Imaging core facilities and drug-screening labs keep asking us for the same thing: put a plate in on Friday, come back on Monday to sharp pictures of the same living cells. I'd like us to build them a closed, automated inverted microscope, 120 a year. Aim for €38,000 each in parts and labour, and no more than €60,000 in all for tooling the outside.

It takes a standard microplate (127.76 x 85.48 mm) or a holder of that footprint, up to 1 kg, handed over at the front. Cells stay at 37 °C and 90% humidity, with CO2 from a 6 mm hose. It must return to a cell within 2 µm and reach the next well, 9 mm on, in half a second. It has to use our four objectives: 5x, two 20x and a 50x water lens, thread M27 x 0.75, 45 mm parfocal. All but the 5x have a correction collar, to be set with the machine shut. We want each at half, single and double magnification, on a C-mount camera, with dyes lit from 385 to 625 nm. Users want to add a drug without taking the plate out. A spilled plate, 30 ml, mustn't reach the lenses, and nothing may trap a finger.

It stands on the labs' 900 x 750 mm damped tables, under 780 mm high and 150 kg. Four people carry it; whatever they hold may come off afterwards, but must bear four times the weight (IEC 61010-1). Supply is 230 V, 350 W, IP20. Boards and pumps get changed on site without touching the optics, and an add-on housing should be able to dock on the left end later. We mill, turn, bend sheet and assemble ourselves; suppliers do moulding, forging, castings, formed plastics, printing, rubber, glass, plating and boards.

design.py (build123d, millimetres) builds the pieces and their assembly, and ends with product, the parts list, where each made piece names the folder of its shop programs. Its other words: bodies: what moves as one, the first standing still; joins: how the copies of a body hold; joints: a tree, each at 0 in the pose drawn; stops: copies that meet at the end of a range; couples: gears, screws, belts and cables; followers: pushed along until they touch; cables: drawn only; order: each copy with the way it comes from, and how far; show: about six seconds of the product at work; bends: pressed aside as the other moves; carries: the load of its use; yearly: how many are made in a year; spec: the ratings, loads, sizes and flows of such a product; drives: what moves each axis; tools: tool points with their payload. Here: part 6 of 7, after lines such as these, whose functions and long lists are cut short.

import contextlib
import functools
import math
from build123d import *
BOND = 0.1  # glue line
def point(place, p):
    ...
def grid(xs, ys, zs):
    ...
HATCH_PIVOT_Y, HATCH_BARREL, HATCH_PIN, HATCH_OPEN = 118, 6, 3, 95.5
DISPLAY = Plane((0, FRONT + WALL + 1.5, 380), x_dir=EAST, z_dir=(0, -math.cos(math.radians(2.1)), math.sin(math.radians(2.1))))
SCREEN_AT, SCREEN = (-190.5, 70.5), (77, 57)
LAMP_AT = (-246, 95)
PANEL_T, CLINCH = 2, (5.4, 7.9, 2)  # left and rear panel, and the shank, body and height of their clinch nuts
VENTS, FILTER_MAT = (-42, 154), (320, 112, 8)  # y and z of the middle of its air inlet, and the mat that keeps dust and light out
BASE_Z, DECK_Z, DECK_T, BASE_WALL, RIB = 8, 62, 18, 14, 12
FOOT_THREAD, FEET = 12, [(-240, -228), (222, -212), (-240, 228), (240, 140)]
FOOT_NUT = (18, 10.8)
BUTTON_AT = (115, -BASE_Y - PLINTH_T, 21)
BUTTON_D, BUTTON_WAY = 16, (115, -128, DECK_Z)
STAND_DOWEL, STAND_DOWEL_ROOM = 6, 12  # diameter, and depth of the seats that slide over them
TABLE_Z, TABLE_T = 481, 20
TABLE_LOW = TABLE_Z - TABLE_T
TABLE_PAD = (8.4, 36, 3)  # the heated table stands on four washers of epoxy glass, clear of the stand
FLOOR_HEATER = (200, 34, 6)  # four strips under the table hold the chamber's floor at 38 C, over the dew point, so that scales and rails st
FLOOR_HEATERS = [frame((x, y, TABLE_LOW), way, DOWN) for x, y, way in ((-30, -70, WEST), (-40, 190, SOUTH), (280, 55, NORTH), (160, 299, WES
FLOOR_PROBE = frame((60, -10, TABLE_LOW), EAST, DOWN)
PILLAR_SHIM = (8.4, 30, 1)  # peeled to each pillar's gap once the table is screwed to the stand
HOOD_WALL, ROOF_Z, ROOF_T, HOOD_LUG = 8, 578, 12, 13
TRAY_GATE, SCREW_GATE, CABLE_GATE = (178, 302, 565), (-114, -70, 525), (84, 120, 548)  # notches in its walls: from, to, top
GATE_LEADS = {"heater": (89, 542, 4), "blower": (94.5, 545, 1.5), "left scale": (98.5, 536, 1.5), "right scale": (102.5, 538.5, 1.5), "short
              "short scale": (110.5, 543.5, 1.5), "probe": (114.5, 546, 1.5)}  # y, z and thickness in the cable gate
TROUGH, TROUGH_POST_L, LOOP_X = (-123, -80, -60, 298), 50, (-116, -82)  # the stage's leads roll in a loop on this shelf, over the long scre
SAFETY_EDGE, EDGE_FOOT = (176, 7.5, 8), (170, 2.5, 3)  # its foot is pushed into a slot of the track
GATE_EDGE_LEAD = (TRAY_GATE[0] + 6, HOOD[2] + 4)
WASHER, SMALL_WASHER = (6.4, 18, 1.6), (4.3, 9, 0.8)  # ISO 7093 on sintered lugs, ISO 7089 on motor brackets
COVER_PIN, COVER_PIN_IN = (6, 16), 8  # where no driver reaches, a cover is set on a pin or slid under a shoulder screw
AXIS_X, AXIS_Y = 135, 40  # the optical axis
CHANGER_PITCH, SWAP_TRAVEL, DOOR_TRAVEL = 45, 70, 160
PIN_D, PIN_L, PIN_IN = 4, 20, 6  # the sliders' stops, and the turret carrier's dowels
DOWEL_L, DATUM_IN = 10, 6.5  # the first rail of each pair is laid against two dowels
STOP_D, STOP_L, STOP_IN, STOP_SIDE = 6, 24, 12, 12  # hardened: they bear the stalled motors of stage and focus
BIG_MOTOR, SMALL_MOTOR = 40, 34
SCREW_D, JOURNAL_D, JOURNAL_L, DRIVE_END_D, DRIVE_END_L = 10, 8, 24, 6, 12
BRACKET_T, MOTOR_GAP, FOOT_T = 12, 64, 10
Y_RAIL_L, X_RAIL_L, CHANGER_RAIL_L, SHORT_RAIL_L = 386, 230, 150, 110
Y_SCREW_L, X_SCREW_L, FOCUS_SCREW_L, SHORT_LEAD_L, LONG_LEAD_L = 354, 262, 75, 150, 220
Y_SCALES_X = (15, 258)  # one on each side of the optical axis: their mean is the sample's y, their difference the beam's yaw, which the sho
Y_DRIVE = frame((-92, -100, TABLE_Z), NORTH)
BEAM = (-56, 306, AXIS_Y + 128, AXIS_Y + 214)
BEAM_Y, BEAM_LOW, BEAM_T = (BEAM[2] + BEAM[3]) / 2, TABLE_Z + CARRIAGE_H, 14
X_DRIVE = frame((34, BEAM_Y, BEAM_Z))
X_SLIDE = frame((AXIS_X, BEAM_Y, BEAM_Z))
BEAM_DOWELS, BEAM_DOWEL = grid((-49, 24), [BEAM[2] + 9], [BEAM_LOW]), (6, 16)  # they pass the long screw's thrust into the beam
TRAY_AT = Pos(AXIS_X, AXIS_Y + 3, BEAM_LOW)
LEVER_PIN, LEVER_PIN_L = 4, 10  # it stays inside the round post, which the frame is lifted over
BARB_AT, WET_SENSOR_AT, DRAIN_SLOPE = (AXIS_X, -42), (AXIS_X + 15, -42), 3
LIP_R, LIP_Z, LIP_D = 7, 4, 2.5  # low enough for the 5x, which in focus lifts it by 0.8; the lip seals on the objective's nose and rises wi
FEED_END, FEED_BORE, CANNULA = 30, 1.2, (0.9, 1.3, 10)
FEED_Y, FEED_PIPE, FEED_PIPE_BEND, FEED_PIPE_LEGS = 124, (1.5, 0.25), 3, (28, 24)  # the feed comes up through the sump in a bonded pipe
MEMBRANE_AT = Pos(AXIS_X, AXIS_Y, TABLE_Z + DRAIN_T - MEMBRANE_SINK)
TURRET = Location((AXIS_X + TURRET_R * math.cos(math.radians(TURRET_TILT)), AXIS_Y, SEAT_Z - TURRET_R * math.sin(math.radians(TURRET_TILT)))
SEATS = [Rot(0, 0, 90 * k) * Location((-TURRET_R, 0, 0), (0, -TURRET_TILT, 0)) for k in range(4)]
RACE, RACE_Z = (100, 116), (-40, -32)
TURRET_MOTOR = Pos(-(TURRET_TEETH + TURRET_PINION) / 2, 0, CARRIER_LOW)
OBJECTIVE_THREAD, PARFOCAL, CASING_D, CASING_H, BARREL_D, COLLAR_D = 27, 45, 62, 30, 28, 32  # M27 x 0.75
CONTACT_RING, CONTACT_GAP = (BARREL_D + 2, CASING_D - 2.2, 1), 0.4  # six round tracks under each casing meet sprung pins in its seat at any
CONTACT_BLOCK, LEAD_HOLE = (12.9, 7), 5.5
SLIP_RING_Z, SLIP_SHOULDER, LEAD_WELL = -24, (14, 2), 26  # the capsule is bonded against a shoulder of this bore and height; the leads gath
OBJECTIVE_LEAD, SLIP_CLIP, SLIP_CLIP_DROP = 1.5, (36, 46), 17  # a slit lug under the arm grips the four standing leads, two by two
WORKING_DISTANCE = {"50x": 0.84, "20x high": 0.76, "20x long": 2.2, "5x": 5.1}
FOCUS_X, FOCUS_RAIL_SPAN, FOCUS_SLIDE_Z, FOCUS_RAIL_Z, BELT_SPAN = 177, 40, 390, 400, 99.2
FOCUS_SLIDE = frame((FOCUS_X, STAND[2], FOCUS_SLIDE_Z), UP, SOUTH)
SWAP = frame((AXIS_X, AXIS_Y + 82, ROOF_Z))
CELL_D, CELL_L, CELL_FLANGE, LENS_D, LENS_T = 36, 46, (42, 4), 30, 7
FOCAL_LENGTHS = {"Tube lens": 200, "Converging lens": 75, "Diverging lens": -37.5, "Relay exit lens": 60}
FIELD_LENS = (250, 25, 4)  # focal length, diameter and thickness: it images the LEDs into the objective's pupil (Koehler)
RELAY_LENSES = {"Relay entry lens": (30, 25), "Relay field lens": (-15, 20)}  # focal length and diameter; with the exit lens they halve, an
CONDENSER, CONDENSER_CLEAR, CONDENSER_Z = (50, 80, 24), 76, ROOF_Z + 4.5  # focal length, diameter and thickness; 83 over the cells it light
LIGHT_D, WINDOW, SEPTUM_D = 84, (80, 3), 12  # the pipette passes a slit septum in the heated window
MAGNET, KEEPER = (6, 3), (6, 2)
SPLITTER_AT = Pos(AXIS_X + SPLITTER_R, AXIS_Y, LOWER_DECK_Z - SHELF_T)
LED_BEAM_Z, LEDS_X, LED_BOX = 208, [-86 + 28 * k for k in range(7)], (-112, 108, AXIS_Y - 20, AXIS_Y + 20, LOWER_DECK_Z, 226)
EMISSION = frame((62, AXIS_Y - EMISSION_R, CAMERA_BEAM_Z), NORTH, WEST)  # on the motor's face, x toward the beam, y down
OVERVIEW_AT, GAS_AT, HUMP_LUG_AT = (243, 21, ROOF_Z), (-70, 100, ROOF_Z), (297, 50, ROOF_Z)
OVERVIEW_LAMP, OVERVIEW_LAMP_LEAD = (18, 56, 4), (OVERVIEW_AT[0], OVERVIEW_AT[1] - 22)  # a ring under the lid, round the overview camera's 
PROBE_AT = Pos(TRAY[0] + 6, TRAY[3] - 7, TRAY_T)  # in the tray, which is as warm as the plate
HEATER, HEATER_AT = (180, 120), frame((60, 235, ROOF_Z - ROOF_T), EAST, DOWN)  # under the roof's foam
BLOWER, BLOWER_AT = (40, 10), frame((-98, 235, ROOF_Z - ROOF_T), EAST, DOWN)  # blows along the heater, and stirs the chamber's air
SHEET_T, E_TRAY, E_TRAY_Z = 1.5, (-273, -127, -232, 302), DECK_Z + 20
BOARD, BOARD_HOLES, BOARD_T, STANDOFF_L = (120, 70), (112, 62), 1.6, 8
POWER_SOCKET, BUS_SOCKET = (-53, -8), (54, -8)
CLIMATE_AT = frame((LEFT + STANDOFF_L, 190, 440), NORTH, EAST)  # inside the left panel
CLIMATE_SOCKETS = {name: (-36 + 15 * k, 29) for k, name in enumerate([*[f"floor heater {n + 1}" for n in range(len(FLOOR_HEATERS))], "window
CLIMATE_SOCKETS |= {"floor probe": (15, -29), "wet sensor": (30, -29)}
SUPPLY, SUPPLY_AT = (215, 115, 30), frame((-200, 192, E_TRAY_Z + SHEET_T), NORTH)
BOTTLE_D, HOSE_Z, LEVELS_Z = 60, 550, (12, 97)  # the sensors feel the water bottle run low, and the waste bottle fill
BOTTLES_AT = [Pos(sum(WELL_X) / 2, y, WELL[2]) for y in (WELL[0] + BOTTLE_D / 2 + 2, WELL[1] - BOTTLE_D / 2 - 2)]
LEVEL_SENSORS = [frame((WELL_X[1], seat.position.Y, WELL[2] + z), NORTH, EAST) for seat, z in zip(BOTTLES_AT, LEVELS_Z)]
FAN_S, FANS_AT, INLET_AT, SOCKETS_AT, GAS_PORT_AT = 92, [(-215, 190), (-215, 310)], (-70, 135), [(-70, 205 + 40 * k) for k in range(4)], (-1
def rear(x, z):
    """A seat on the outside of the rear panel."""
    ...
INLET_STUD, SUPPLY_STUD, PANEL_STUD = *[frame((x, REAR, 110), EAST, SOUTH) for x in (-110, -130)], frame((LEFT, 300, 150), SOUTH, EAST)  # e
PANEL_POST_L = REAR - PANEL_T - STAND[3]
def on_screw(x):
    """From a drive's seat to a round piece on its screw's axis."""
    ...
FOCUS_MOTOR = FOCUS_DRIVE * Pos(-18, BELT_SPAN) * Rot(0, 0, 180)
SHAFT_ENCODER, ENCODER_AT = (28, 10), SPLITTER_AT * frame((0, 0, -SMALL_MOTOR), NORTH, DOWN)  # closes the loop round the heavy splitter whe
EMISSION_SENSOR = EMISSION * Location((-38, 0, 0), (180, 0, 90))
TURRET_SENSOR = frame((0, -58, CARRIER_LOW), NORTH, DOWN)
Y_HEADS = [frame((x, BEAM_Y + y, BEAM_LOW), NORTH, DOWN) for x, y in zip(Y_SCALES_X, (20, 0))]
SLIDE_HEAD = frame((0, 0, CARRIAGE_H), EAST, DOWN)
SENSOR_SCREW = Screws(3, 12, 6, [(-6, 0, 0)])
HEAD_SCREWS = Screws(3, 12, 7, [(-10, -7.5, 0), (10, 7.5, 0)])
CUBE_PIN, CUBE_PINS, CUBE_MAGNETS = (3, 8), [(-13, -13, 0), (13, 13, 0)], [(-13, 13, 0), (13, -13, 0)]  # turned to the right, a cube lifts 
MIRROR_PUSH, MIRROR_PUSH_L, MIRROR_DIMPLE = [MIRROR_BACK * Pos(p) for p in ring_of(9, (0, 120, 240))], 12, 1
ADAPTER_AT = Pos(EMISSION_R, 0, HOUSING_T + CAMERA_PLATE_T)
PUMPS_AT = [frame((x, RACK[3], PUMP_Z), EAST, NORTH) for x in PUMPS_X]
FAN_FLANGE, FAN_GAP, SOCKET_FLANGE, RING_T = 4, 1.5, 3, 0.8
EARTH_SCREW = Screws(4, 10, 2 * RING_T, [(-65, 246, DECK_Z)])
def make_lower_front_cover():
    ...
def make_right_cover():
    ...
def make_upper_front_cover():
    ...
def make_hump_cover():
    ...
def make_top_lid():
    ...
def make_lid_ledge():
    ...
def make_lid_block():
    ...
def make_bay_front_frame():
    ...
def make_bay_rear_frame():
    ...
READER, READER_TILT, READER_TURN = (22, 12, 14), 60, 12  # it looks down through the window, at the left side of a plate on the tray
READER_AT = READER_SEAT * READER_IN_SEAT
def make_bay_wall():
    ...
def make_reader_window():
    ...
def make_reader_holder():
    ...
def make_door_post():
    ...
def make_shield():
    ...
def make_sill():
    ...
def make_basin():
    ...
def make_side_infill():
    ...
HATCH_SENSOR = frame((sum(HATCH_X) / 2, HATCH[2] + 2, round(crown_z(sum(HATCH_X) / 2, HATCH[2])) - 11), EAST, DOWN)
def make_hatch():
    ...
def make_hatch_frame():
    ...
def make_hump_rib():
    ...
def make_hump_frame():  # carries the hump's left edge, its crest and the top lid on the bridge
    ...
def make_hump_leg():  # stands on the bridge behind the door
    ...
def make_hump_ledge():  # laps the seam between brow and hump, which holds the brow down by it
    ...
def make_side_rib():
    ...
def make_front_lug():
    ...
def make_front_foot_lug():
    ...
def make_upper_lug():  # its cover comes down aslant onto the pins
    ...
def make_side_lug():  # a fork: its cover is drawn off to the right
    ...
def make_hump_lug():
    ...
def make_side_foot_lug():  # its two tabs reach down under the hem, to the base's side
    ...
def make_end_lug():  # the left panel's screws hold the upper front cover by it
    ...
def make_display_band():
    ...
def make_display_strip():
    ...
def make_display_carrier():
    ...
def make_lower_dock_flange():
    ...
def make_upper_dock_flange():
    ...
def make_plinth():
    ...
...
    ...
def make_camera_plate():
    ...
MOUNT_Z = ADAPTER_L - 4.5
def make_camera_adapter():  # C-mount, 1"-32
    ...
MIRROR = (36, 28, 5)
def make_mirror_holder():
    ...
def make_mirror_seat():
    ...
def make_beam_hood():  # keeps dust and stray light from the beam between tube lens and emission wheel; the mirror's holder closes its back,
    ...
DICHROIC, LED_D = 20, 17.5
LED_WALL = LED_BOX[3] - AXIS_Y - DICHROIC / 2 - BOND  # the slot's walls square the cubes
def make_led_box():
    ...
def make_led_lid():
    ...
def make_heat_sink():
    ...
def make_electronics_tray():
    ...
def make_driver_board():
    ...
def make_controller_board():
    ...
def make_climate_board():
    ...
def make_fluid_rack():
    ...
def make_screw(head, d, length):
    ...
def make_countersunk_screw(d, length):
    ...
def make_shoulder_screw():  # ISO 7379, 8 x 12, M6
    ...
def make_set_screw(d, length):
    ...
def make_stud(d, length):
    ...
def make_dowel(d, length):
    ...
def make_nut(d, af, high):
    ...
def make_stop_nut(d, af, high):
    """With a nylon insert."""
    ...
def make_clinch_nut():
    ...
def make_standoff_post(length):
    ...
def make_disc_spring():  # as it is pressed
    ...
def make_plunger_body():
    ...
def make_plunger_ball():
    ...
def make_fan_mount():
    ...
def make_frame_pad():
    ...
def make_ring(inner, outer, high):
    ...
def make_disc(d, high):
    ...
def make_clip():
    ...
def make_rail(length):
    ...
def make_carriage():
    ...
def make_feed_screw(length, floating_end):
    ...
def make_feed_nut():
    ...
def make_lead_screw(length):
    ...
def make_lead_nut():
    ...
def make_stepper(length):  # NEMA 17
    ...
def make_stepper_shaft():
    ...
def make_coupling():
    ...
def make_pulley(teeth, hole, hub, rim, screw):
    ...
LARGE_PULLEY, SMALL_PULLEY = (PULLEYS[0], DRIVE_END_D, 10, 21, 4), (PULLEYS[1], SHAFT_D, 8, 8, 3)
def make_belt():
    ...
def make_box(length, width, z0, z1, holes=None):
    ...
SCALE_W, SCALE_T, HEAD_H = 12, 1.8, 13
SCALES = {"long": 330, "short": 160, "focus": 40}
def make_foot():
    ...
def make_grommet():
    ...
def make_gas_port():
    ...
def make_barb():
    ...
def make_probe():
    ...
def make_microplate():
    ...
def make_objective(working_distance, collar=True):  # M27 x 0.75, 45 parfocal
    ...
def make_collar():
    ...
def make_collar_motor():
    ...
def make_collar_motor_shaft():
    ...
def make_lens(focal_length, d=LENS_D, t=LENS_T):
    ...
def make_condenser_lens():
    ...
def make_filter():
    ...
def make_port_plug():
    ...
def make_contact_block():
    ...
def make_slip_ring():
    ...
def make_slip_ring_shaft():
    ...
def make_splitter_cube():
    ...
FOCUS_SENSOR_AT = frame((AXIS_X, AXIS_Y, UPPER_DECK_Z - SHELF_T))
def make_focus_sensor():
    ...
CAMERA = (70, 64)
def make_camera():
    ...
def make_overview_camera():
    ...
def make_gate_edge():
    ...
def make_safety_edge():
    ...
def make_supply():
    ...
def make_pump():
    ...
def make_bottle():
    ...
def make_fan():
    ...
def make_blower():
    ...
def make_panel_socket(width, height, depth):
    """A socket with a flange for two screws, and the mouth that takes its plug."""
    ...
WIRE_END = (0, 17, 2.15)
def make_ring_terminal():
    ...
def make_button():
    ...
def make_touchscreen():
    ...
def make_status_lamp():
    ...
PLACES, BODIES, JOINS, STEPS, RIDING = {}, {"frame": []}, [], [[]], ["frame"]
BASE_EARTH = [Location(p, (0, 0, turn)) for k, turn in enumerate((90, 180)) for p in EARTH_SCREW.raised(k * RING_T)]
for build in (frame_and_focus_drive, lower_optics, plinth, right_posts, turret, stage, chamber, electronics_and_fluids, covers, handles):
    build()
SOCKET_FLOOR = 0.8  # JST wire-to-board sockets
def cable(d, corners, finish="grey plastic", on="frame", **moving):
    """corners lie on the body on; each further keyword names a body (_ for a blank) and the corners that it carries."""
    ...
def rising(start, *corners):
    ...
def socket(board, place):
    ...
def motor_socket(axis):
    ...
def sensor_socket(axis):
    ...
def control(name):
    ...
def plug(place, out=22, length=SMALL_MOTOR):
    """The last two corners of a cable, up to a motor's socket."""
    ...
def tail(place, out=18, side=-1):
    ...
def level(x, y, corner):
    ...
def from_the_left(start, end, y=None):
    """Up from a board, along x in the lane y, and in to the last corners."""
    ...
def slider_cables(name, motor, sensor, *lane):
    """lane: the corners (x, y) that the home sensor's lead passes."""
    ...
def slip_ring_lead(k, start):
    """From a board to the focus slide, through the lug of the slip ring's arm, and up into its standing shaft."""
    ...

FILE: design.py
def objective_lead(k, side):
    """From the slip ring's capsule across the well, and up to a seat's contact block; all of it turns with the turret."""
    seat, turn = TURRET * CONTACTS[k], TURRET * Rot(0, 0, 90 * k)
    return cable(OBJECTIVE_LEAD, [*[point(turn, (-4.5, side, SLIP_RING_Z + z)) for z in (0, 4)], *[point(seat, (0, side, -z)) for z in (LEAD_HOLE_L - 4, CONTACT_BLOCK[1])]], on="turret")


def climate(place, *corners):
    """Out of a socket of the climate board as far as the first corner, then on."""
    start = point(CLIMATE_AT, (*place, BOARD_T + SOCKET_FLOOR))
    return [start, (corners[0][0], *start[1:]), *corners]


def floor_lead(k, *corners):
    """A corner without a height lies level with the heater."""
    end = point(FLOOR_HEATERS[k], (FLOOR_HEATER[0] / 2, 0, FLOOR_HEATER[2] / 2))
    return cable(3.5, climate(CLIMATE_SOCKETS[f"floor heater {k + 1}"], *[(*p, end[2])[:3] for p in corners], end))


def through_gate(name, start, *more):
    y, z, _ = GATE_LEADS[name]
    return rising(start, (LANE_X, y, z), *(more or [(LOOP_X[0], y, z), (LOOP_X[0], 129, z)]))


def stage_lead(name, start, on_beam, **more):
    """Through the gate, round the loop on the trough, and through the bracket's slit to corners on the beam; a corner without a height stays level."""
    z = GATE_LEADS[name][1]
    return cable(1.5, through_gate(name, start), long_axis=[(*p, z)[:3] for p in [(LOOP_X[1], LEAD_CLAMP_Y[1] + 3), *on_beam]], **more)


def bottle_hose(k, depth):
    x, y, _ = BOTTLES_AT[k].position
    port = pump_port(k, -1)
    return cable(4, [point(BOTTLES_AT[k], (0, 0, depth)), (x, y, HOSE_Z), (-177 + 6 * k, y, HOSE_Z), *[(*p, 240 + 6 * k) for p in ((-177 + 6 * k, y), (-130, -80), (port[0], -80), port[:2])], port], HOSE)


def camera_back(x, y, out):
    return [point(EMISSION * ADAPTER_AT, (x, y, MOUNT_Z + CAMERA[1] + gap)) for gap in (0, out)]


def wire_end(ring, out=0):
    return point(ring, Vector(WIRE_END) + (0, out, 0))


def terminal(k):
    return point(SUPPLY_AT, (7 - SUPPLY[0] / 2, 44 - 11 * k, 18))


def socket_back(k):
    return [point(rear(*SOCKETS_AT[k]), (0, 0, -26 - gap)) for gap in (40, 0)]


def pump_port(k, side):
    return point(PUMPS_AT[k], (side * 8, -18.3, 12))


def over(a, b, z):
    return [a, (*a[:2], z), (*b[:2], z), b]


LANE_X, SHEATHED = -165, 3  # a sheathed lead has two to four cores of 0.14 mm2
X_MOTOR_PLUG = plug(X_DRIVE * Pos(-MOTOR_GAP, 0) * on_screw(0), 9, BIG_MOTOR)
Y_MOTOR_PLUG = plug(Y_DRIVE * Pos(-MOTOR_GAP, 0) * on_screw(0), 25, BIG_MOTOR)
TURRET_PLUG = plug(TURRET * TURRET_MOTOR)
INLET_RING, SUPPLY_RING, PANEL_RING = [stud * Pos(0, 0, PANEL_T) for stud in (INLET_STUD, SUPPLY_STUD, PANEL_STUD)]
INLET_PINS = [point(rear(*INLET_AT), (0, z, -32)) for z in (-12, 0, 12)]
Y_LEAD_Z, Y_LEAD_Y = (494, 491, 504), BEAM[3] + 1.5  # the read heads' leads pass under the beam, the right one then along its back
LED_LEADS = grid(LEDS_X, [LED_BOX[3] - 1.5], [LED_BEAM_Z + LED_D / 2 + 0.7])
BLACK, HOSE, GREEN_YELLOW = "black plastic", "silicone", "#9ac41e plastic"

# Supply rails
#   mains 100 to 240 V, 4 A at most: inlet with two-pole switch and a fuse T 6.3 A in the live core -> power supply. Earth: inlet -> rear panel -> supply -> base -> left panel.
#   24 V, 13.4 A from the power supply, of which 13 A are drawn at most: a two-core cable of 1.5 mm2 to each board. Fuses: drivers 4 A, controller 6.3 A, climate board 5 A. There is no emergency stop: the mains switch cuts all drives.
#     Branch fuses on the controller: fans, blower and drain pump 1 A; objective heaters 1 A; LEDs and transmitted light 1.5 A. The feed pump's bridge limits its current to 1 A.
#   5 V, 2 A from a converter on each board: logic, sensors, read heads, barcode reader, touchscreen. The overview camera runs on its USB 3 cable, the main camera on two: 4.5 and 2.5 W.
# Motors and their sensors, by socket. Each has a TMC2209 module, 2 A, 256 microsteps, and a four-core cable of 0.34 mm2 (collars 0.08); no axis has a brake.
#   driver board 1: long axis 1.7 A and left read head; short axis 1.7 A and read head; shutter 0.65 A and proximity sensor; swap 1.3 A, and the long axis's right read head
#   driver board 2: emission wheel 1.3 A and Hall sensor; splitter wheel 1.3 A and shaft encoder; changer 1.3 A and proximity sensor; focus 1.3 A and read head
#   driver board 3: turret 1.3 A and ring sensor; three collar motors 0.2 A, which find their zero against the collars' own ends; the two bottles' level sensors, and the swap's proximity sensor
# Controller: two fans, the chamber's blower, chamber heater 2.1 A, objective heaters 0.5 A, transmitted light, seven LEDs, the reversing feed pump and the drain pump on its outputs; standby button, touchscreen, status lamp,
#   hatch sensor, both safety edges, camera trigger, the tray's probe, focus sensor and barcode reader on its inputs; an I2C bus to the other boards, and USB to the rear.
#   The two safety edges lie in series in the enable line of all twelve drivers, and no processor can bridge them: a finger on either, or a broken lead, switches every motor off.
#   Before a lens leaves the membrane's lip, the focus goes down to LIP_FILLED, clear of the tray (with the 5x it stays), and only then the short axis to 75 or beyond; that comes back once the next lens fills the lip.
#   The open hatch cuts the enable of the swap's driver, by a wire of its own in the bus cable.
#   The open hatch cuts the return of the seven LEDs, and so does the camera between its exposures. While hatch or shutter is open, the stage runs at a tenth of its current, 120 N, and stops as soon as its scale lags.
# Climate board: four floor heaters of 1 A, held at 38 C by the table's probe; window heater and overview lamp, 0.2 A together; the gutter's wet sensor, which starts the drain pump and ends a feed that runs over.
# Plugs, all JST, so that no lead fits a socket of another voltage: VH for each board's supply, and at double pitch for the chamber heater; XH for motors, 24 V loads and the bus, three-way for the reversing pump;
#   XA, latched, for the 24 V leads to the chamber's lid; PH for 5 V sensors and inputs; ZH for the status lamp.
# The turret's slip ring gives each collar motor four ways, and the four objective heaters one pair in common; four ways are spare.
# Each objective's collar motor and heater are fed through its contact ring. The six leads to the chamber's lid end in plugs.
CABLES = [
    *[cable(2.6, [pin, (pin[0], 255, pin[2]), (terminal(k)[0], 255, pin[2]), (*terminal(k)[:2], pin[2]), terminal(k)], finish) for k, pin, finish in ((0, INLET_PINS[0], "brown plastic"), (1, INLET_PINS[1], "blue plastic"))],
    cable(2.6, rising(wire_end(INLET_RING), (INLET_STUD.position.X, 262, INLET_PINS[2][2]), (INLET_AT[0], 262, INLET_PINS[2][2]), INLET_PINS[2]), GREEN_YELLOW),
    cable(2.6, rising(wire_end(SUPPLY_RING), (SUPPLY_STUD.position.X, 262, 165), (terminal(2)[0], 262, 165), (*terminal(2)[:2], 165), terminal(2)), GREEN_YELLOW),
    cable(2.6, [wire_end(BASE_EARTH[1]), *over(wire_end(BASE_EARTH[1], 80), terminal(2), 156)], GREEN_YELLOW),
    cable(2.6, [wire_end(BASE_EARTH[0]), wire_end(BASE_EARTH[0], 40), *rising(wire_end(PANEL_RING), (-260, EARTH_SCREW.points[0][1], DECK_Z + 10))[::-1]], GREEN_YELLOW),
    *[cable(5, over(terminal(4 + k), socket(k, POWER_SOCKET), 150 - 6 * k), "red plastic") for k in range(4)],
    *[cable(2.5, over(socket(k + 1, BUS_SOCKET), socket(k, BUS_SOCKET), 114)) for k in range(3)],
    cable(3.5, rising(motor_socket(0), (*Y_MOTOR_PLUG[0][:2], 440), *Y_MOTOR_PLUG)),
    stage_lead("left scale", sensor_socket(0), [(LOOP_X[1], 206), (-73, 198), (-73, 198, Y_LEAD_Z[0]), (Y_SCALES_X[0], 198, Y_LEAD_Z[0]), point(Y_HEADS[0], (-15, 0, 7))]),
    stage_lead("right scale", sensor_socket(3), [(LOOP_X[1], 203), (-73, 195), (-73, 195, Y_LEAD_Z[1]), (-40, 195, Y_LEAD_Z[1]), (-40, Y_LEAD_Y, Y_LEAD_Z[1]), (-20, Y_LEAD_Y, Y_LEAD_Z[2]),
                                                 (Y_SCALES_X[1] - 20, Y_LEAD_Y, Y_LEAD_Z[2]), (Y_SCALES_X[1], Y_LEAD_Y, BEAM_LOW - 7), point(Y_HEADS[1], (15, 0, 7))]),
    stage_lead("short motor", motor_socket(1), [level(LOOP_X[1], None, X_MOTOR_PLUG[0]), *X_MOTOR_PLUG]),
    stage_lead("short scale", sensor_socket(1), [(LOOP_X[1], 172), (-20, 172), (5, 172, 558), (60, 172, 558)],
               short_axis=[(100, 200, 558), (76, 200, 558), (76, 200, 524), (76, BEAM_Y + 3, 524), (100, BEAM_Y, 520), point(X_SLIDE * SLIDE_HEAD, (-15, 0, 7))]),
    stage_lead("probe", control("probe"), [(LOOP_X[1], 175), (-20, 175), (5, 175, 555), (60, 175, 555)],
               short_axis=[(100, 194, 555), (76, 194, 555), (76, 194, 530), *[point(TRAY_AT * PROBE_AT, (0, 0, z)) for z in (23, 8)]]),
    *slider_cables("shutter", 2, 2, (LANE_X, -9), (-62, -9), (-40, None)),
    *slider_cables("swap", 3, 11, (LANE_X, 171), (None, 171)),
    cable(3.5, from_the_left(motor_socket(4), plug(EMISSION, 18), -86)),
    cable(SHEATHED, from_the_left(sensor_socket(4), tail(EMISSION_SENSOR, 26, 1), -81)),
    cable(3.5, from_the_left(motor_socket(5), plug(SPLITTER_AT, 96))),
    cable(SHEATHED, from_the_left(sensor_socket(5), [point(ENCODER_AT, (SHAFT_ENCODER[0] / 2 + gap, 0, 5)) for gap in (20, 0)], 98)),
    *slider_cables("changer", 6, 6, (LANE_X, 135), (None, 135)),
    cable(3.5, rising(motor_socket(7), *plug(FOCUS_MOTOR * on_screw(0), 200))),
    cable(2, rising(sensor_socket(7), (LANE_X, 156, 446), (20, 156, 446)), focus=[(110, 156, 439), (160, 156, 439), (FOCUS_X, 166, 439), point(FOCUS_SLIDE * SLIDE_HEAD, (15, 0, 7))]),
    cable(3.5, rising(motor_socket(8), level(LANE_X, None, TURRET_PLUG[0]), level(-60, None, TURRET_PLUG[0])), focus=[level(40, None, TURRET_PLUG[0]), *TURRET_PLUG]),
    cable(2, rising(sensor_socket(8), (LANE_X, -46, 395), (-40, -46, 395)), focus=[point(TURRET * TURRET_SENSOR, (-28, -70, 3)), *tail(TURRET * TURRET_SENSOR)]),
    *[slip_ring_lead(k, motor_socket(9 + k)) for k in range(3)],
    slip_ring_lead(3, control("objective heaters")),
    *[objective_lead(k, -1) for k in range(3)],
    *[objective_lead(k, 1) for k in range(len(SEATS))],
    *[cable(2.5, rising(control(name), *[point(rear(*at), (-44.5, -20, -27 - FAN_GAP - gap)) for gap in (25, 0)]), BLACK) for name, at in zip(("lower fan", "upper fan"), FANS_AT)],
    cable(4, through_gate("heater", control("heater"), (-104, 89, 542), (-104, 89, 563.5), (-60, 130, 563.5), *[point(HEATER_AT, (-HEATER[0] / 2 - gap, 25, 2.5)) for gap in (30, 0)])),
    cable(1.5, through_gate("blower", control("blower"), (-110, 94.5, 545), (-110, 94.5, 561), point(BLOWER_AT, (-12, BLOWER[0] / 2, 5)))),
    cable(SHEATHED, [*rising(control("safety edge"), (LANE_X, -104, 440), (125, -104, 440)), *[point(SAFETY_EDGE_AT, (-SAFETY_EDGE[0] / 2 - gap, 0, 4)) for gap in (25, 0)]]),
    cable(SHEATHED, rising(control("gate edge"), (LANE_X, GATE_EDGE_LEAD[1], 592), (*GATE_EDGE_LEAD, 592), (*GATE_EDGE_LEAD, TRAY_GATE[2]))),
    cable(5, climate(POWER_SOCKET, (*terminal(8)[:2], 380), terminal(8)), "red plastic"),
    cable(2.5, climate(BUS_SOCKET, (*socket(3, BUS_SOCKET)[:2], 390), socket(3, BUS_SOCKET))),
    floor_lead(0, (-232, -70)),
    floor_lead(1, (-226, 70), (-40, 70)),
    floor_lead(2, (-220, 288, 450), (302, 288, 450), (302, 169, 450), (280, 169)),
    floor_lead(3, (-214, 299)),
    cable(SHEATHED, climate(CLIMATE_SOCKETS["floor probe"], (-208, FLOOR_PROBE.position.Y, 442), *[point(FLOOR_PROBE, (0, 0, z)) for z in (TABLE_LOW - 442, 8)])),
    cable(SHEATHED, climate(CLIMATE_SOCKETS["wet sensor"], (-202, -62, 436), (WET_SENSOR_AT[0], -62, 436), (*WET_SENSOR_AT, 436), (*WET_SENSOR_AT, TABLE_Z - 8))),
    cable(1.5, climate(CLIMATE_SOCKETS["window heater"], (-196, 50, ROOF_Z + 0.8), (-40, 50, ROOF_Z + 0.8), (0, AXIS_Y, ROOF_Z + 0.8), (AXIS_X - CONDENSER_CLEAR / 2, AXIS_Y, ROOF_Z + 0.8))),
    cable(SHEATHED, climate(CLIMATE_SOCKETS["overview lamp"], (-190, 177, 592), (282, 177, 592), (282, OVERVIEW_LAMP_LEAD[1], 592), (*OVERVIEW_LAMP_LEAD, 592), (*OVERVIEW_LAMP_LEAD, ROOF_Z - ROOF_T))),
    *[cable(SHEATHED, rising(sensor_socket(9 + k), *tail(seat))) for k, seat in enumerate(LEVEL_SENSORS)],

    cable(SHEATHED, rising(control("light"), (LANE_X, 56, 624), (-50, 56, 624)),
          swap=[point(SWAP * Pos(SWAP_TRAVEL / 2, 0) * SWAP_CELLS[0], (-LIGHT_D / 2 - out, 0, z)) for out, z in ((26, 10), (12, 10), (12, LIGHT_SEAT + 4.5), (0, LIGHT_SEAT + 4.5))]),
    cable(2, rising(control("LEDs"), level(LED_BOX[0] - 8, None, LED_LEADS[0]), LED_LEADS[0])),
    *[cable(2, pair) for pair in zip(LED_LEADS, LED_LEADS[1:])],
    *[cable(2.5, from_the_left(control(name), [point(seat, (0, 0, 60 + gap)) for gap in (out, 0)]), BLACK) for name, seat, out in zip(("feed pump", "drain pump"), PUMPS_AT, (8, 12))],
    cable(2.5, rising(control("button"), (LANE_X, -95, 175), (60, -95, 175), (*BUTTON_WAY[:2], 175), (*BUTTON_WAY[:2], BUTTON_AT[2]), (BUTTON_AT[0], BUTTON_AT[1] + 24, BUTTON_AT[2]))),
    cable(3, rising(control("display"), *[point(DISPLAY.location, (*SCREEN_AT, z)) for z in (-70, -11)])),
    cable(SHEATHED, rising(control("lamp"), *[point(DISPLAY.location, (*LAMP_AT, z)) for z in (-80, -14)])),
    cable(SHEATHED, rising(control("hatch"), (LANE_X, HATCH_SENSOR.position.Y, 626), (10, HATCH_SENSOR.position.Y, 626), *tail(HATCH_SENSOR, HATCH_SENSOR.position.X - 20))),
    cable(3, rising(control("focus sensor"), *[point(FOCUS_SENSOR_AT, (x, 0, -13)) for x in (-260, -18)])),
    cable(3, rising(control("reader"), (LANE_X, -235, 575), (50, -245, 575), *[point(READER_AT, (0, -READER[1] / 2 - gap, -READER[2] / 2)) for gap in (30, 0)])),
    cable(4, [*camera_back(0, 0, 85), (-140, 250, 130), (-140, 250, SOCKETS_AT[0][1]), *socket_back(0)], BLACK),
    cable(4, [*camera_back(18, 0, 55), (-132, 242, 125), (-132, 242, SOCKETS_AT[3][1]), *socket_back(3)], BLACK),
    cable(3, rising(control("trigger"), *camera_back(-18, -15, 50)[::-1]), BLACK),
    cable(4, [(OVERVIEW_AT[0] + 14.5, OVERVIEW_AT[1], 598), (276, OVERVIEW_AT[1], 598), (276, 171, 598), (-175, 171, 598), (-175, 254, 598), (-175, 254, SOCKETS_AT[2][1]), *socket_back(2)], BLACK),
    cable(4, rising(socket(3, (-25, 8)), (-150, 254, SOCKETS_AT[1][1]), *socket_back(1)), BLACK),
    *[bottle_hose(k, depth) for k, depth in enumerate((8, 110))],
    cable(2.4, rising(pump_port(0, 1), (20, -100, 452), (20, FEED_Y, 452), (AXIS_X, FEED_Y, 452), FEED_PATH[0]), HOSE),
    cable(2.4, [FEED_PATH[2], point(MEMBRANE_AT, (0, FEED_END + CANNULA[2] / 2, LIP_Z))], HOSE),
    cable(6, over(pump_port(1, 1), (*BARB_AT, TABLE_Z - 18), 425), HOSE),
    cable(6, [point(rear(*GAS_PORT_AT), (0, 0, -20)), (GAS_PORT_AT[0], 250, GAS_PORT_AT[1]), (GAS_PORT_AT[0], 200, 625), (*GAS_AT[:2], 625), (*GAS_AT[:2], ROOF_Z + 18)], HOSE),
]


def copies(piece, shape):
    return [place * shape for place in PLACES[piece]]


if __name__ == "__main__":
    assembly = Compound(children=[
        *copies("Base", make_base()),  # Base
        *copies("Stand", make_stand()),  # Stand
        *copies("Focus slide", make_focus_slide()),  # Focus slide
        *copies("Fixed block", make_fixed_block()),  # Fixed block
        *copies("Bearing cap", make_bearing_cap()),  # Bearing cap
        *copies("Bearing spacer", make_bearing_spacer()),  # Bearing spacer
        *copies("Motor bracket", make_motor_bracket()),  # Motor bracket
        *copies("Mirror holder", make_mirror_holder()),  # Mirror holder
        *copies("Mirror seat", make_mirror_seat()),  # Mirror seat
        *copies("Beam hood", make_beam_hood()),  # Beam hood
        *copies("Emission housing", make_emission_housing()),  # Emission housing
        *copies("Emission wheel", make_emission_wheel()),  # Emission wheel
        *copies("Camera plate", make_camera_plate()),  # Camera plate
        *copies("Camera adapter", make_camera_adapter()),  # Camera adapter
        *copies("Lower pillar", make_lower_pillar()),  # Lower pillar
        *copies("Lower deck", make_lower_deck()),  # Lower deck
        *copies("Lens cell", make_lens_cell()),  # Lens cell
        *copies("Splitter wheel", make_splitter_wheel()),  # Splitter wheel
        *copies("LED box", make_led_box()),  # LED box
        *copies("Heat sink", make_heat_sink()),  # Heat sink
        *copies("LED lid", make_led_lid()),  # LED lid
        *copies("Upper pillar", make_upper_pillar()),  # Upper pillar
        *copies("Upper deck", make_upper_deck()),  # Upper deck
        *copies("Slider", make_slider()),  # Slider
        *copies("Changer arm", make_changer_arm()),  # Changer arm
        *copies("Relay cell", make_relay_cell()),  # Relay cell
        *copies("Turret carrier", make_turret_carrier()),  # Turret carrier
        *copies("Bearing retainer", make_bearing_retainer()),  # Bearing retainer
        *copies("Turret pinion", make_turret_pinion()),  # Turret pinion
        *copies("Turret", make_turret()),  # Turret
        *copies("Turret clamp", make_turret_clamp()),  # Turret clamp
        *copies("Slip ring arm", make_slip_ring_arm()),  # Slip ring arm
        *copies("Detent ring", make_detent_ring()),  # Detent ring
        *copies("Objective casing", make_objective_casing()),  # Objective casing
        *copies("Collar pinion", make_collar_pinion()),  # Collar pinion
        *copies("Collar gear", make_collar_gear()),  # Collar gear
        *copies("Casing cap", make_casing_cap()),  # Casing cap
        *copies("Table pillar", make_table_pillar()),  # Table pillar
        *copies("Table", make_table()),  # Table
        *copies("Drain plate", make_drain_plate()),  # Drain plate
        *copies("Feed pipe", make_feed_pipe()),  # Feed pipe
        *copies("Membrane", make_membrane()),  # Membrane
        *copies("Membrane clamp", make_membrane_clamp()),  # Membrane clamp
        *copies("Beam", make_beam()),  # Beam
        *copies("Cross slide", make_cross_slide()),  # Cross slide
        *copies("Floating block", make_floating_block()),  # Floating block
        *copies("Nut block", make_nut_block()),  # Nut block
        *copies("Cable trough", make_cable_trough()),  # Cable trough
        *copies("Lead bracket", make_lead_bracket()),  # Lead bracket
        *copies("Tray", make_tray()),  # Tray
        *copies("Tray bracket", make_tray_bracket()),  # Tray bracket
        *copies("Sample frame", make_sample_frame()),  # Sample frame
        *copies("Plate spring", make_plate_spring()),  # Plate spring
        *copies("Lever post", make_lever_post()),  # Lever post
        *copies("Cam lever", make_cam_lever()),  # Cam lever
        *copies("Bridge", make_bridge()),  # Bridge
        *copies("Thermal break", make_thermal_break()),  # Thermal break
        *copies("Threshold", make_threshold()),  # Threshold
        *copies("Door gasket", make_door_gasket()),  # Door gasket
        *copies("Gate cover", make_gate_cover()),  # Gate cover
        *copies("Cable plug", make_cable_plug()),  # Cable plug
        *copies("Chamber lid", make_chamber_lid()),  # Chamber lid
        *copies("Condenser cell", make_condenser_cell()),  # Condenser cell
        *copies("Swap arm", make_swap_arm()),  # Swap arm
        *copies("Dispensing guide", make_dispensing_guide()),  # Dispensing guide
        *copies("Door arm", make_door_arm()),  # Door arm
        *copies("Roof foam", make_roof_foam()),  # Roof foam
        *copies("Electronics tray", make_electronics_tray()),  # Electronics tray
        *copies("Driver board", make_driver_board()),  # Driver board
        *copies("Controller board", make_controller_board()),  # Controller board
        *copies("Climate board", make_climate_board()),  # Climate board
        *copies("Fluid rack", make_fluid_rack()),  # Fluid rack
        *copies("Plinth", make_plinth()),  # Plinth
        *copies("Port cover", make_port_cover()),  # Port cover
        *copies("Low post", make_low_post()),  # Low post
        *copies("High post", make_high_post()),  # High post
        *copies("Right cover", make_right_cover()),  # Right cover
        *copies("Side lug", make_side_lug()),  # Side lug
        *copies("Side foot lug", make_side_foot_lug()),  # Side foot lug
        *copies("Side rib", make_side_rib()),  # Side rib
        *copies("Side infill", make_side_infill()),  # Side infill
        *copies("Lower front cover", make_lower_front_cover()),  # Lower front cover
        *copies("Front lug", make_front_lug()),  # Front lug
        *copies("Front foot lug", make_front_foot_lug()),  # Front foot lug
        *copies("Shield", make_shield()),  # Shield
        *copies("Sill", make_sill()),  # Sill
        *copies("Basin", make_basin()),  # Basin
        *copies("Door", make_door()),  # Door
        *copies("Door track", make_door_track()),  # Door track
        *copies("Upper front cover", make_upper_front_cover()),  # Upper front cover
        *copies("Upper lug", make_upper_lug()),  # Upper lug
        *copies("End lug", make_end_lug()),  # End lug
        *copies("Hump ledge", make_hump_ledge()),  # Hump ledge
        *copies("Lid ledge", make_lid_ledge()),  # Lid ledge
        *copies("Display carrier", make_display_carrier()),  # Display carrier
        *copies("Display band", make_display_band()),  # Display band
        *copies("Display strip", make_display_strip()),  # Display strip
        *copies("Bay front frame", make_bay_front_frame()),  # Bay front frame
        *copies("Bay wall", make_bay_wall()),  # Bay wall
        *copies("Reader window", make_reader_window()),  # Reader window
        *copies("Reader holder", make_reader_holder()),  # Reader holder
        *copies("Door post", make_door_post()),  # Door post
        *copies("Hump cover", make_hump_cover()),  # Hump cover
        *copies("Hump lug", make_hump_lug()),  # Hump lug
        *copies("Hump rib", make_hump_rib()),  # Hump rib
        *copies("Hump frame", make_hump_frame()),  # Hump frame
        *copies("Hump leg", make_hump_leg()),  # Hump leg
        *copies("Bay rear frame", make_bay_rear_frame()),  # Bay rear frame
        *copies("Hatch frame", make_hatch_frame()),  # Hatch frame
        *copies("Hatch", make_hatch()),  # Hatch
        *copies("Left panel", make_left_panel()),  # Left panel
        *copies("Bottle well", make_bottle_well()),  # Bottle well
        *copies("Lower dock flange", make_lower_dock_flange()),  # Lower dock flange
        *copies("Upper dock flange", make_upper_dock_flange()),  # Upper dock flange
        *copies("Service cover", make_service_cover()),  # Service cover
        *copies("Rear panel", make_rear_panel()),  # Rear panel
        *copies("Top lid", make_top_lid()),  # Top lid
        *copies("Lid block", make_lid_block()),  # Lid block
        *copies("Handle bar", make_handle_bar()),  # Handle bar
        *copies("Handle tube", make_handle_tube()),  # Handle tube
        *copies("Handle block", make_handle_block()),  # Handle block
        *copies("Foot", make_foot()),  # Foot
        *copies("Foot nut", make_nut(FOOT_THREAD, *FOOT_NUT)),  # Foot nut
        *copies("Stand dowel", make_dowel(STAND_DOWEL, 20)),  # Stand dowel
        *copies("Dowel", make_dowel(PIN_D, DOWEL_L)),  # Dowel
        *copies("Beam dowel", make_dowel(*BEAM_DOWEL)),  # Beam dowel
        *copies("Cover pin", make_dowel(*COVER_PIN)),  # Cover pin
        *copies("Cube pin", make_dowel(*CUBE_PIN)),  # Cube pin
        *copies("Table pad", make_ring(*TABLE_PAD)),  # Table pad
        *copies("Shoulder screw", make_shoulder_screw()),  # Shoulder screw
        *copies("Pillar shim", make_ring(*PILLAR_SHIM)),  # Pillar shim
        *copies("Rail 110", make_rail(SHORT_RAIL_L)),  # Rail 110
        *copies("Carriage", make_carriage()),  # Carriage
        *copies("Stop pin", make_dowel(STOP_D, STOP_L)),  # Stop pin
        *copies("Focus scale", make_box(SCALES["focus"], SCALE_W, 0, SCALE_T)),  # Focus scale
        *copies("Read head", make_box(30, 20, 0, HEAD_H, HEAD_SCREWS)),  # Read head
        *copies("Carrier dowel", make_dowel(PIN_D, 12)),  # Carrier dowel
        *copies("Focus screw", make_feed_screw(FOCUS_SCREW_L, False)),  # Focus screw
        *copies("Focus nut", make_feed_nut()),  # Focus nut
        *copies("Fixed bearing outer", make_ring(13, 22, 7)),  # Fixed bearing outer
        *copies("Fixed bearing inner", make_ring(8, 12.5, 7)),  # Fixed bearing inner
        *copies("Lock nut", make_nut(JOURNAL_D, 13, 4)),  # Lock nut
        *copies("Large pulley", make_pulley(*LARGE_PULLEY)),  # Large pulley
        *copies("Set screw M4", make_set_screw(4, 5)),  # Set screw M4
        *copies("Stepper", make_stepper(SMALL_MOTOR)),  # Stepper
        *copies("Stepper shaft", make_stepper_shaft()),  # Stepper shaft
        *copies("Small pulley", make_pulley(*SMALL_PULLEY)),  # Small pulley
        *copies("Set screw M3", make_set_screw(3, 5)),  # Set screw M3
        *copies("Small washer", make_ring(*SMALL_WASHER)),  # Small washer
        *copies("Belt", make_belt()),  # Belt
        *copies("Stud", make_stud(8, 25)),  # Stud
        *copies("Mirror", make_box(*MIRROR[:2], -MIRROR[2], 0)),  # Mirror
        *copies("Mirror screw", make_set_screw(3, MIRROR_PUSH_L)),  # Mirror screw
        *copies("Hall sensor", make_box(20, 10, 0, SENSOR_SCREW.grip, SENSOR_SCREW)),  # Hall sensor
        *copies("Magnet", make_disc(*MAGNET)),  # Magnet
        *copies("Keeper", make_disc(*KEEPER)),  # Keeper
        *copies("Emission filter", make_filter()),  # Emission filter
        *copies("Port plug", make_port_plug()),  # Port plug
        *copies("Camera", make_camera()),  # Camera
        *copies("Long stud", make_stud(8, 40)),  # Long stud
        *copies("Tube lens", make_lens(FOCAL_LENGTHS["Tube lens"])),  # Tube lens
        *copies("Field lens", make_lens(*FIELD_LENS)),  # Field lens
        *copies("Shaft encoder", make_disc(*SHAFT_ENCODER)),  # Shaft encoder
        *copies("Splitter cube", make_splitter_cube()),  # Splitter cube
        *copies("Dichroic cube", make_box(DICHROIC, DICHROIC, 0, DICHROIC)),  # Dichroic cube
        *copies("LED module", make_disc(LED_D, LED_WALL - 1)),  # LED module
        *copies("Focus sensor", make_focus_sensor()),  # Focus sensor
        *copies("Rail 150", make_rail(CHANGER_RAIL_L)),  # Rail 150
        *copies("Slider stop", make_dowel(PIN_D, PIN_L)),  # Slider stop
        *copies("Proximity sensor", make_box(20, 10, 0, 12, SENSOR_SCREW)),  # Proximity sensor
        *copies("Lead nut", make_lead_nut()),  # Lead nut
        *copies("Lead screw motor", make_stepper(SMALL_MOTOR)),  # Lead screw motor
        *copies("Lead screw 150", make_lead_screw(SHORT_LEAD_L)),  # Lead screw 150
        *copies("Diverging lens", make_lens(FOCAL_LENGTHS["Diverging lens"])),  # Diverging lens
        *copies("Converging lens", make_lens(FOCAL_LENGTHS["Converging lens"])),  # Converging lens
        *copies("Relay entry lens", make_lens(*RELAY_LENSES["Relay entry lens"])),  # Relay entry lens
        *copies("Relay field lens", make_lens(*RELAY_LENSES["Relay field lens"])),  # Relay field lens
        *copies("Relay exit lens", make_lens(FOCAL_LENGTHS["Relay exit lens"])),  # Relay exit lens
        *copies("Turret bearing outer", make_ring(RACE[1] - 7.8, RACE[1], 8)),  # Turret bearing outer
        *copies("Turret bearing inner", make_ring(RACE[0], RACE[0] + 7.8, 8)),  # Turret bearing inner
        *copies("Encoder ring", make_ring(88, RACE[0] + 6, 2.5)),  # Encoder ring
        *copies("Objective heater", make_ring(BARREL_D + 0.1, COLLAR_D, 8)),  # Objective heater
        *copies("Contact ring", make_ring(*CONTACT_RING)),  # Contact ring
        *copies("Contact block", make_contact_block()),  # Contact block
        *copies("Slip ring", make_slip_ring()),  # Slip ring
        *copies("Slip ring shaft", make_slip_ring_shaft()),  # Slip ring shaft
        *copies("Objective 50x", make_objective(WORKING_DISTANCE["50x"])),  # Objective 50x
        *copies("Collar motor", make_collar_motor()),  # Collar motor
        *copies("Collar motor shaft", make_collar_motor_shaft()),  # Collar motor shaft
        *copies("Correction collar", make_collar()),  # Correction collar
        *copies("Objective 20x high", make_objective(WORKING_DISTANCE["20x high"])),  # Objective 20x high
        *copies("Objective 20x long", make_objective(WORKING_DISTANCE["20x long"])),  # Objective 20x long
        *copies("Objective 5x", make_objective(WORKING_DISTANCE["5x"], False)),  # Objective 5x
        *copies("Ring sensor", make_box(20, 10, 0, SENSOR_SCREW.grip, SENSOR_SCREW)),  # Ring sensor
        *copies("Detent plunger", make_plunger_body()),  # Detent plunger
        *copies("Detent ball", make_plunger_ball()),  # Detent ball
        *copies("Hose barb", make_barb()),  # Hose barb
        *copies("Cannula", make_ring(*CANNULA)),  # Cannula
        *copies("Rail 386", make_rail(Y_RAIL_L)),  # Rail 386
        *copies("Long scale", make_box(SCALES["long"], SCALE_W, 0, SCALE_T)),  # Long scale
        *copies("Rail 230", make_rail(X_RAIL_L)),  # Rail 230
        *copies("Short scale", make_box(SCALES["short"], SCALE_W, 0, SCALE_T)),  # Short scale
        *copies("Short ball screw", make_feed_screw(X_SCREW_L, True)),  # Short ball screw
        *copies("Ball nut", make_feed_nut()),  # Ball nut
        *copies("Floating bearing outer", make_ring(10.7, 19, 6)),  # Floating bearing outer
        *copies("Floating bearing inner", make_ring(6, 10.2, 6)),  # Floating bearing inner
        *copies("Clip", make_clip()),  # Clip
        *copies("Coupling", make_coupling()),  # Coupling
        *copies("Stage motor", make_stepper(BIG_MOTOR)),  # Stage motor
        *copies("Stage motor shaft", make_stepper_shaft()),  # Stage motor shaft
        *copies("Long ball screw", make_feed_screw(Y_SCREW_L, True)),  # Long ball screw
        *copies("Frame pad", make_frame_pad()),  # Frame pad
        *copies("Disc spring", make_disc_spring()),  # Disc spring
        *copies("Lever pin", make_dowel(LEVER_PIN, LEVER_PIN_L)),  # Lever pin
        *copies("Microplate", make_microplate()),  # Microplate
        *copies("Chamber heater", make_box(*HEATER, 0, 1.5)),  # Chamber heater
        *copies("Floor heater", make_box(*FLOOR_HEATER[:2], 0, FLOOR_HEATER[2])),  # Floor heater
        *copies("Blower", make_blower()),  # Blower
        *copies("Safety edge", make_safety_edge()),  # Safety edge
        *copies("Gate edge", make_gate_edge()),  # Gate edge
        *copies("Temperature probe", make_probe()),  # Temperature probe
        *copies("Wet sensor", make_probe()),  # Wet sensor
        *copies("Overview camera", make_overview_camera()),  # Overview camera
        *copies("Overview lamp", make_ring(*OVERVIEW_LAMP)),  # Overview lamp
        *copies("Heated window", make_ring(SEPTUM_D, *WINDOW)),  # Heated window
        *copies("Septum", make_disc(SEPTUM_D + BOND, WINDOW[1])),  # Septum
        *copies("Transmitted light LED", make_disc(LIGHT_D, LENS_T)),  # Transmitted light LED
        *copies("Condenser lens", make_condenser_lens()),  # Condenser lens
        *copies("Lead screw 220", make_lead_screw(LONG_LEAD_L)),  # Lead screw 220
        *copies("Earth terminal", make_ring_terminal()),  # Earth terminal
        *copies("Grommet", make_grommet()),  # Grommet
        *copies("Spacer", make_ring(4.3, 8, E_TRAY_Z - DECK_Z)),  # Spacer
        *copies("Standoff", make_ring(3, 4.2, STANDOFF_L)),  # Standoff
        *copies("Power supply", make_supply()),  # Power supply
        *copies("Pump", make_pump()),  # Pump
        *copies("Bottle", make_bottle()),  # Bottle
        *copies("Level sensor", make_box(20, 10, 0, 4)),  # Level sensor
        *copies("Filter mat", make_box(*FILTER_MAT[:2], 0, FILTER_MAT[2])),  # Filter mat
        *copies("Standby button", make_button()),  # Standby button
        *copies("Button nut", make_ring(BUTTON_D, 19, 3)),  # Button nut
        *copies("Washer", make_ring(*WASHER)),  # Washer
        *copies("Washer black", make_ring(*WASHER)),  # Washer black
        *copies("Touchscreen", make_touchscreen()),  # Touchscreen
        *copies("Status lamp", make_status_lamp()),  # Status lamp
        *copies("Barcode reader", make_box(*READER[:2], -READER[2], 0)),  # Barcode reader
        *copies("Hatch pin", make_dowel(HATCH_PIN, 24)),  # Hatch pin
        *copies("Clinch nut", make_clinch_nut()),  # Clinch nut
        *copies("Earth stud", make_disc(4, 10)),  # Earth stud
        *copies("Stop nut M4", make_stop_nut(4, 7, 5)),  # Stop nut M4
        *copies("Panel post", make_standoff_post(PANEL_POST_L)),  # Panel post
        *copies("Trough post", make_standoff_post(TROUGH_POST_L)),  # Trough post
        *copies("Fan mount", make_fan_mount()),  # Fan mount
        *copies("Fan", make_fan()),  # Fan
        *copies("Mains inlet", make_panel_socket(27, 47, 32)),  # Mains inlet
        *copies("Data socket", make_panel_socket(24, 20, 26)),  # Data socket
        *copies("Stop nut M3", make_stop_nut(3, 5.5, 4)),  # Stop nut M3
        *copies("Gas port", make_gas_port()),  # Gas port
        *copies("Port nut", make_nut(12, 15, 2.5)),  # Port nut
        *copies("Button screw M3x10", make_screw("Button", 3, 10)),  # Button screw M3x10
        *copies("Button screw M3x4", make_screw("Button", 3, 4)),  # Button screw M3x4
        *copies("Button screw M3x6", make_screw("Button", 3, 6)),  # Button screw M3x6
        *copies("Button screw M3x8", make_screw("Button", 3, 8)),  # Button screw M3x8
        *copies("Button screw M4x10", make_screw("Button", 4, 10)),  # Button screw M4x10
        *copies("Button screw M4x10 black", make_screw("Button", 4, 10)),  # Button screw M4x10 black
        *copies("Button screw M4x12", make_screw("Button", 4, 12)),  # Button screw M4x12
        *copies("Button screw M4x30", make_screw("Button", 4, 30)),  # Button screw M4x30
        *copies("Button screw M4x6", make_screw("Button", 4, 6)),  # Button screw M4x6
        *copies("Button screw M4x8", make_screw("Button", 4, 8)),  # Button screw M4x8
        *copies("Button screw M6x16 black", make_screw("Button", 6, 16)),  # Button screw M6x16 black
        *copies("Cap screw M3x10", make_screw("Cap", 3, 10)),  # Cap screw M3x10
        *copies("Cap screw M3x12", make_screw("Cap", 3, 12)),  # Cap screw M3x12
        *copies("Cap screw M3x16", make_screw("Cap", 3, 16)),  # Cap screw M3x16
        *copies("Cap screw M3x8", make_screw("Cap", 3, 8)),  # Cap screw M3x8
        *copies("Cap screw M4x10", make_screw("Cap", 4, 10)),  # Cap screw M4x10
        *copies("Cap screw M4x12", make_screw("Cap", 4, 12)),  # Cap screw M4x12
        *copies("Cap screw M4x16", make_screw("Cap", 4, 16)),  # Cap screw M4x16
        *copies("Cap screw M4x16 black", make_screw("Cap", 4, 16)),  # Cap screw M4x16 black
        *copies("Cap screw M4x20", make_screw("Cap", 4, 20)),  # Cap screw M4x20
        *copies("Cap screw M5x12", make_screw("Cap", 5, 12)),  # Cap screw M5x12
        *copies("Cap screw M5x20", make_screw("Cap", 5, 20)),  # Cap screw M5x20
        *copies("Cap screw M6x20", make_screw("Cap", 6, 20)),  # Cap screw M6x20
        *copies("Cap screw M6x30", make_screw("Cap", 6, 30)),  # Cap screw M6x30
        *copies("Cap screw M8x25", make_screw("Cap", 8, 25)),  # Cap screw M8x25
        *copies("Cap screw M8x35", make_screw("Cap", 8, 35)),  # Cap screw M8x35
        *copies("Countersunk screw M8x25", make_countersunk_screw(8, 25)),  # Countersunk screw M8x25
        *copies("Tapping screw 3.9x13", make_screw("Tapping", 3.9, 13)),  # Tapping screw 3.9x13
    ])
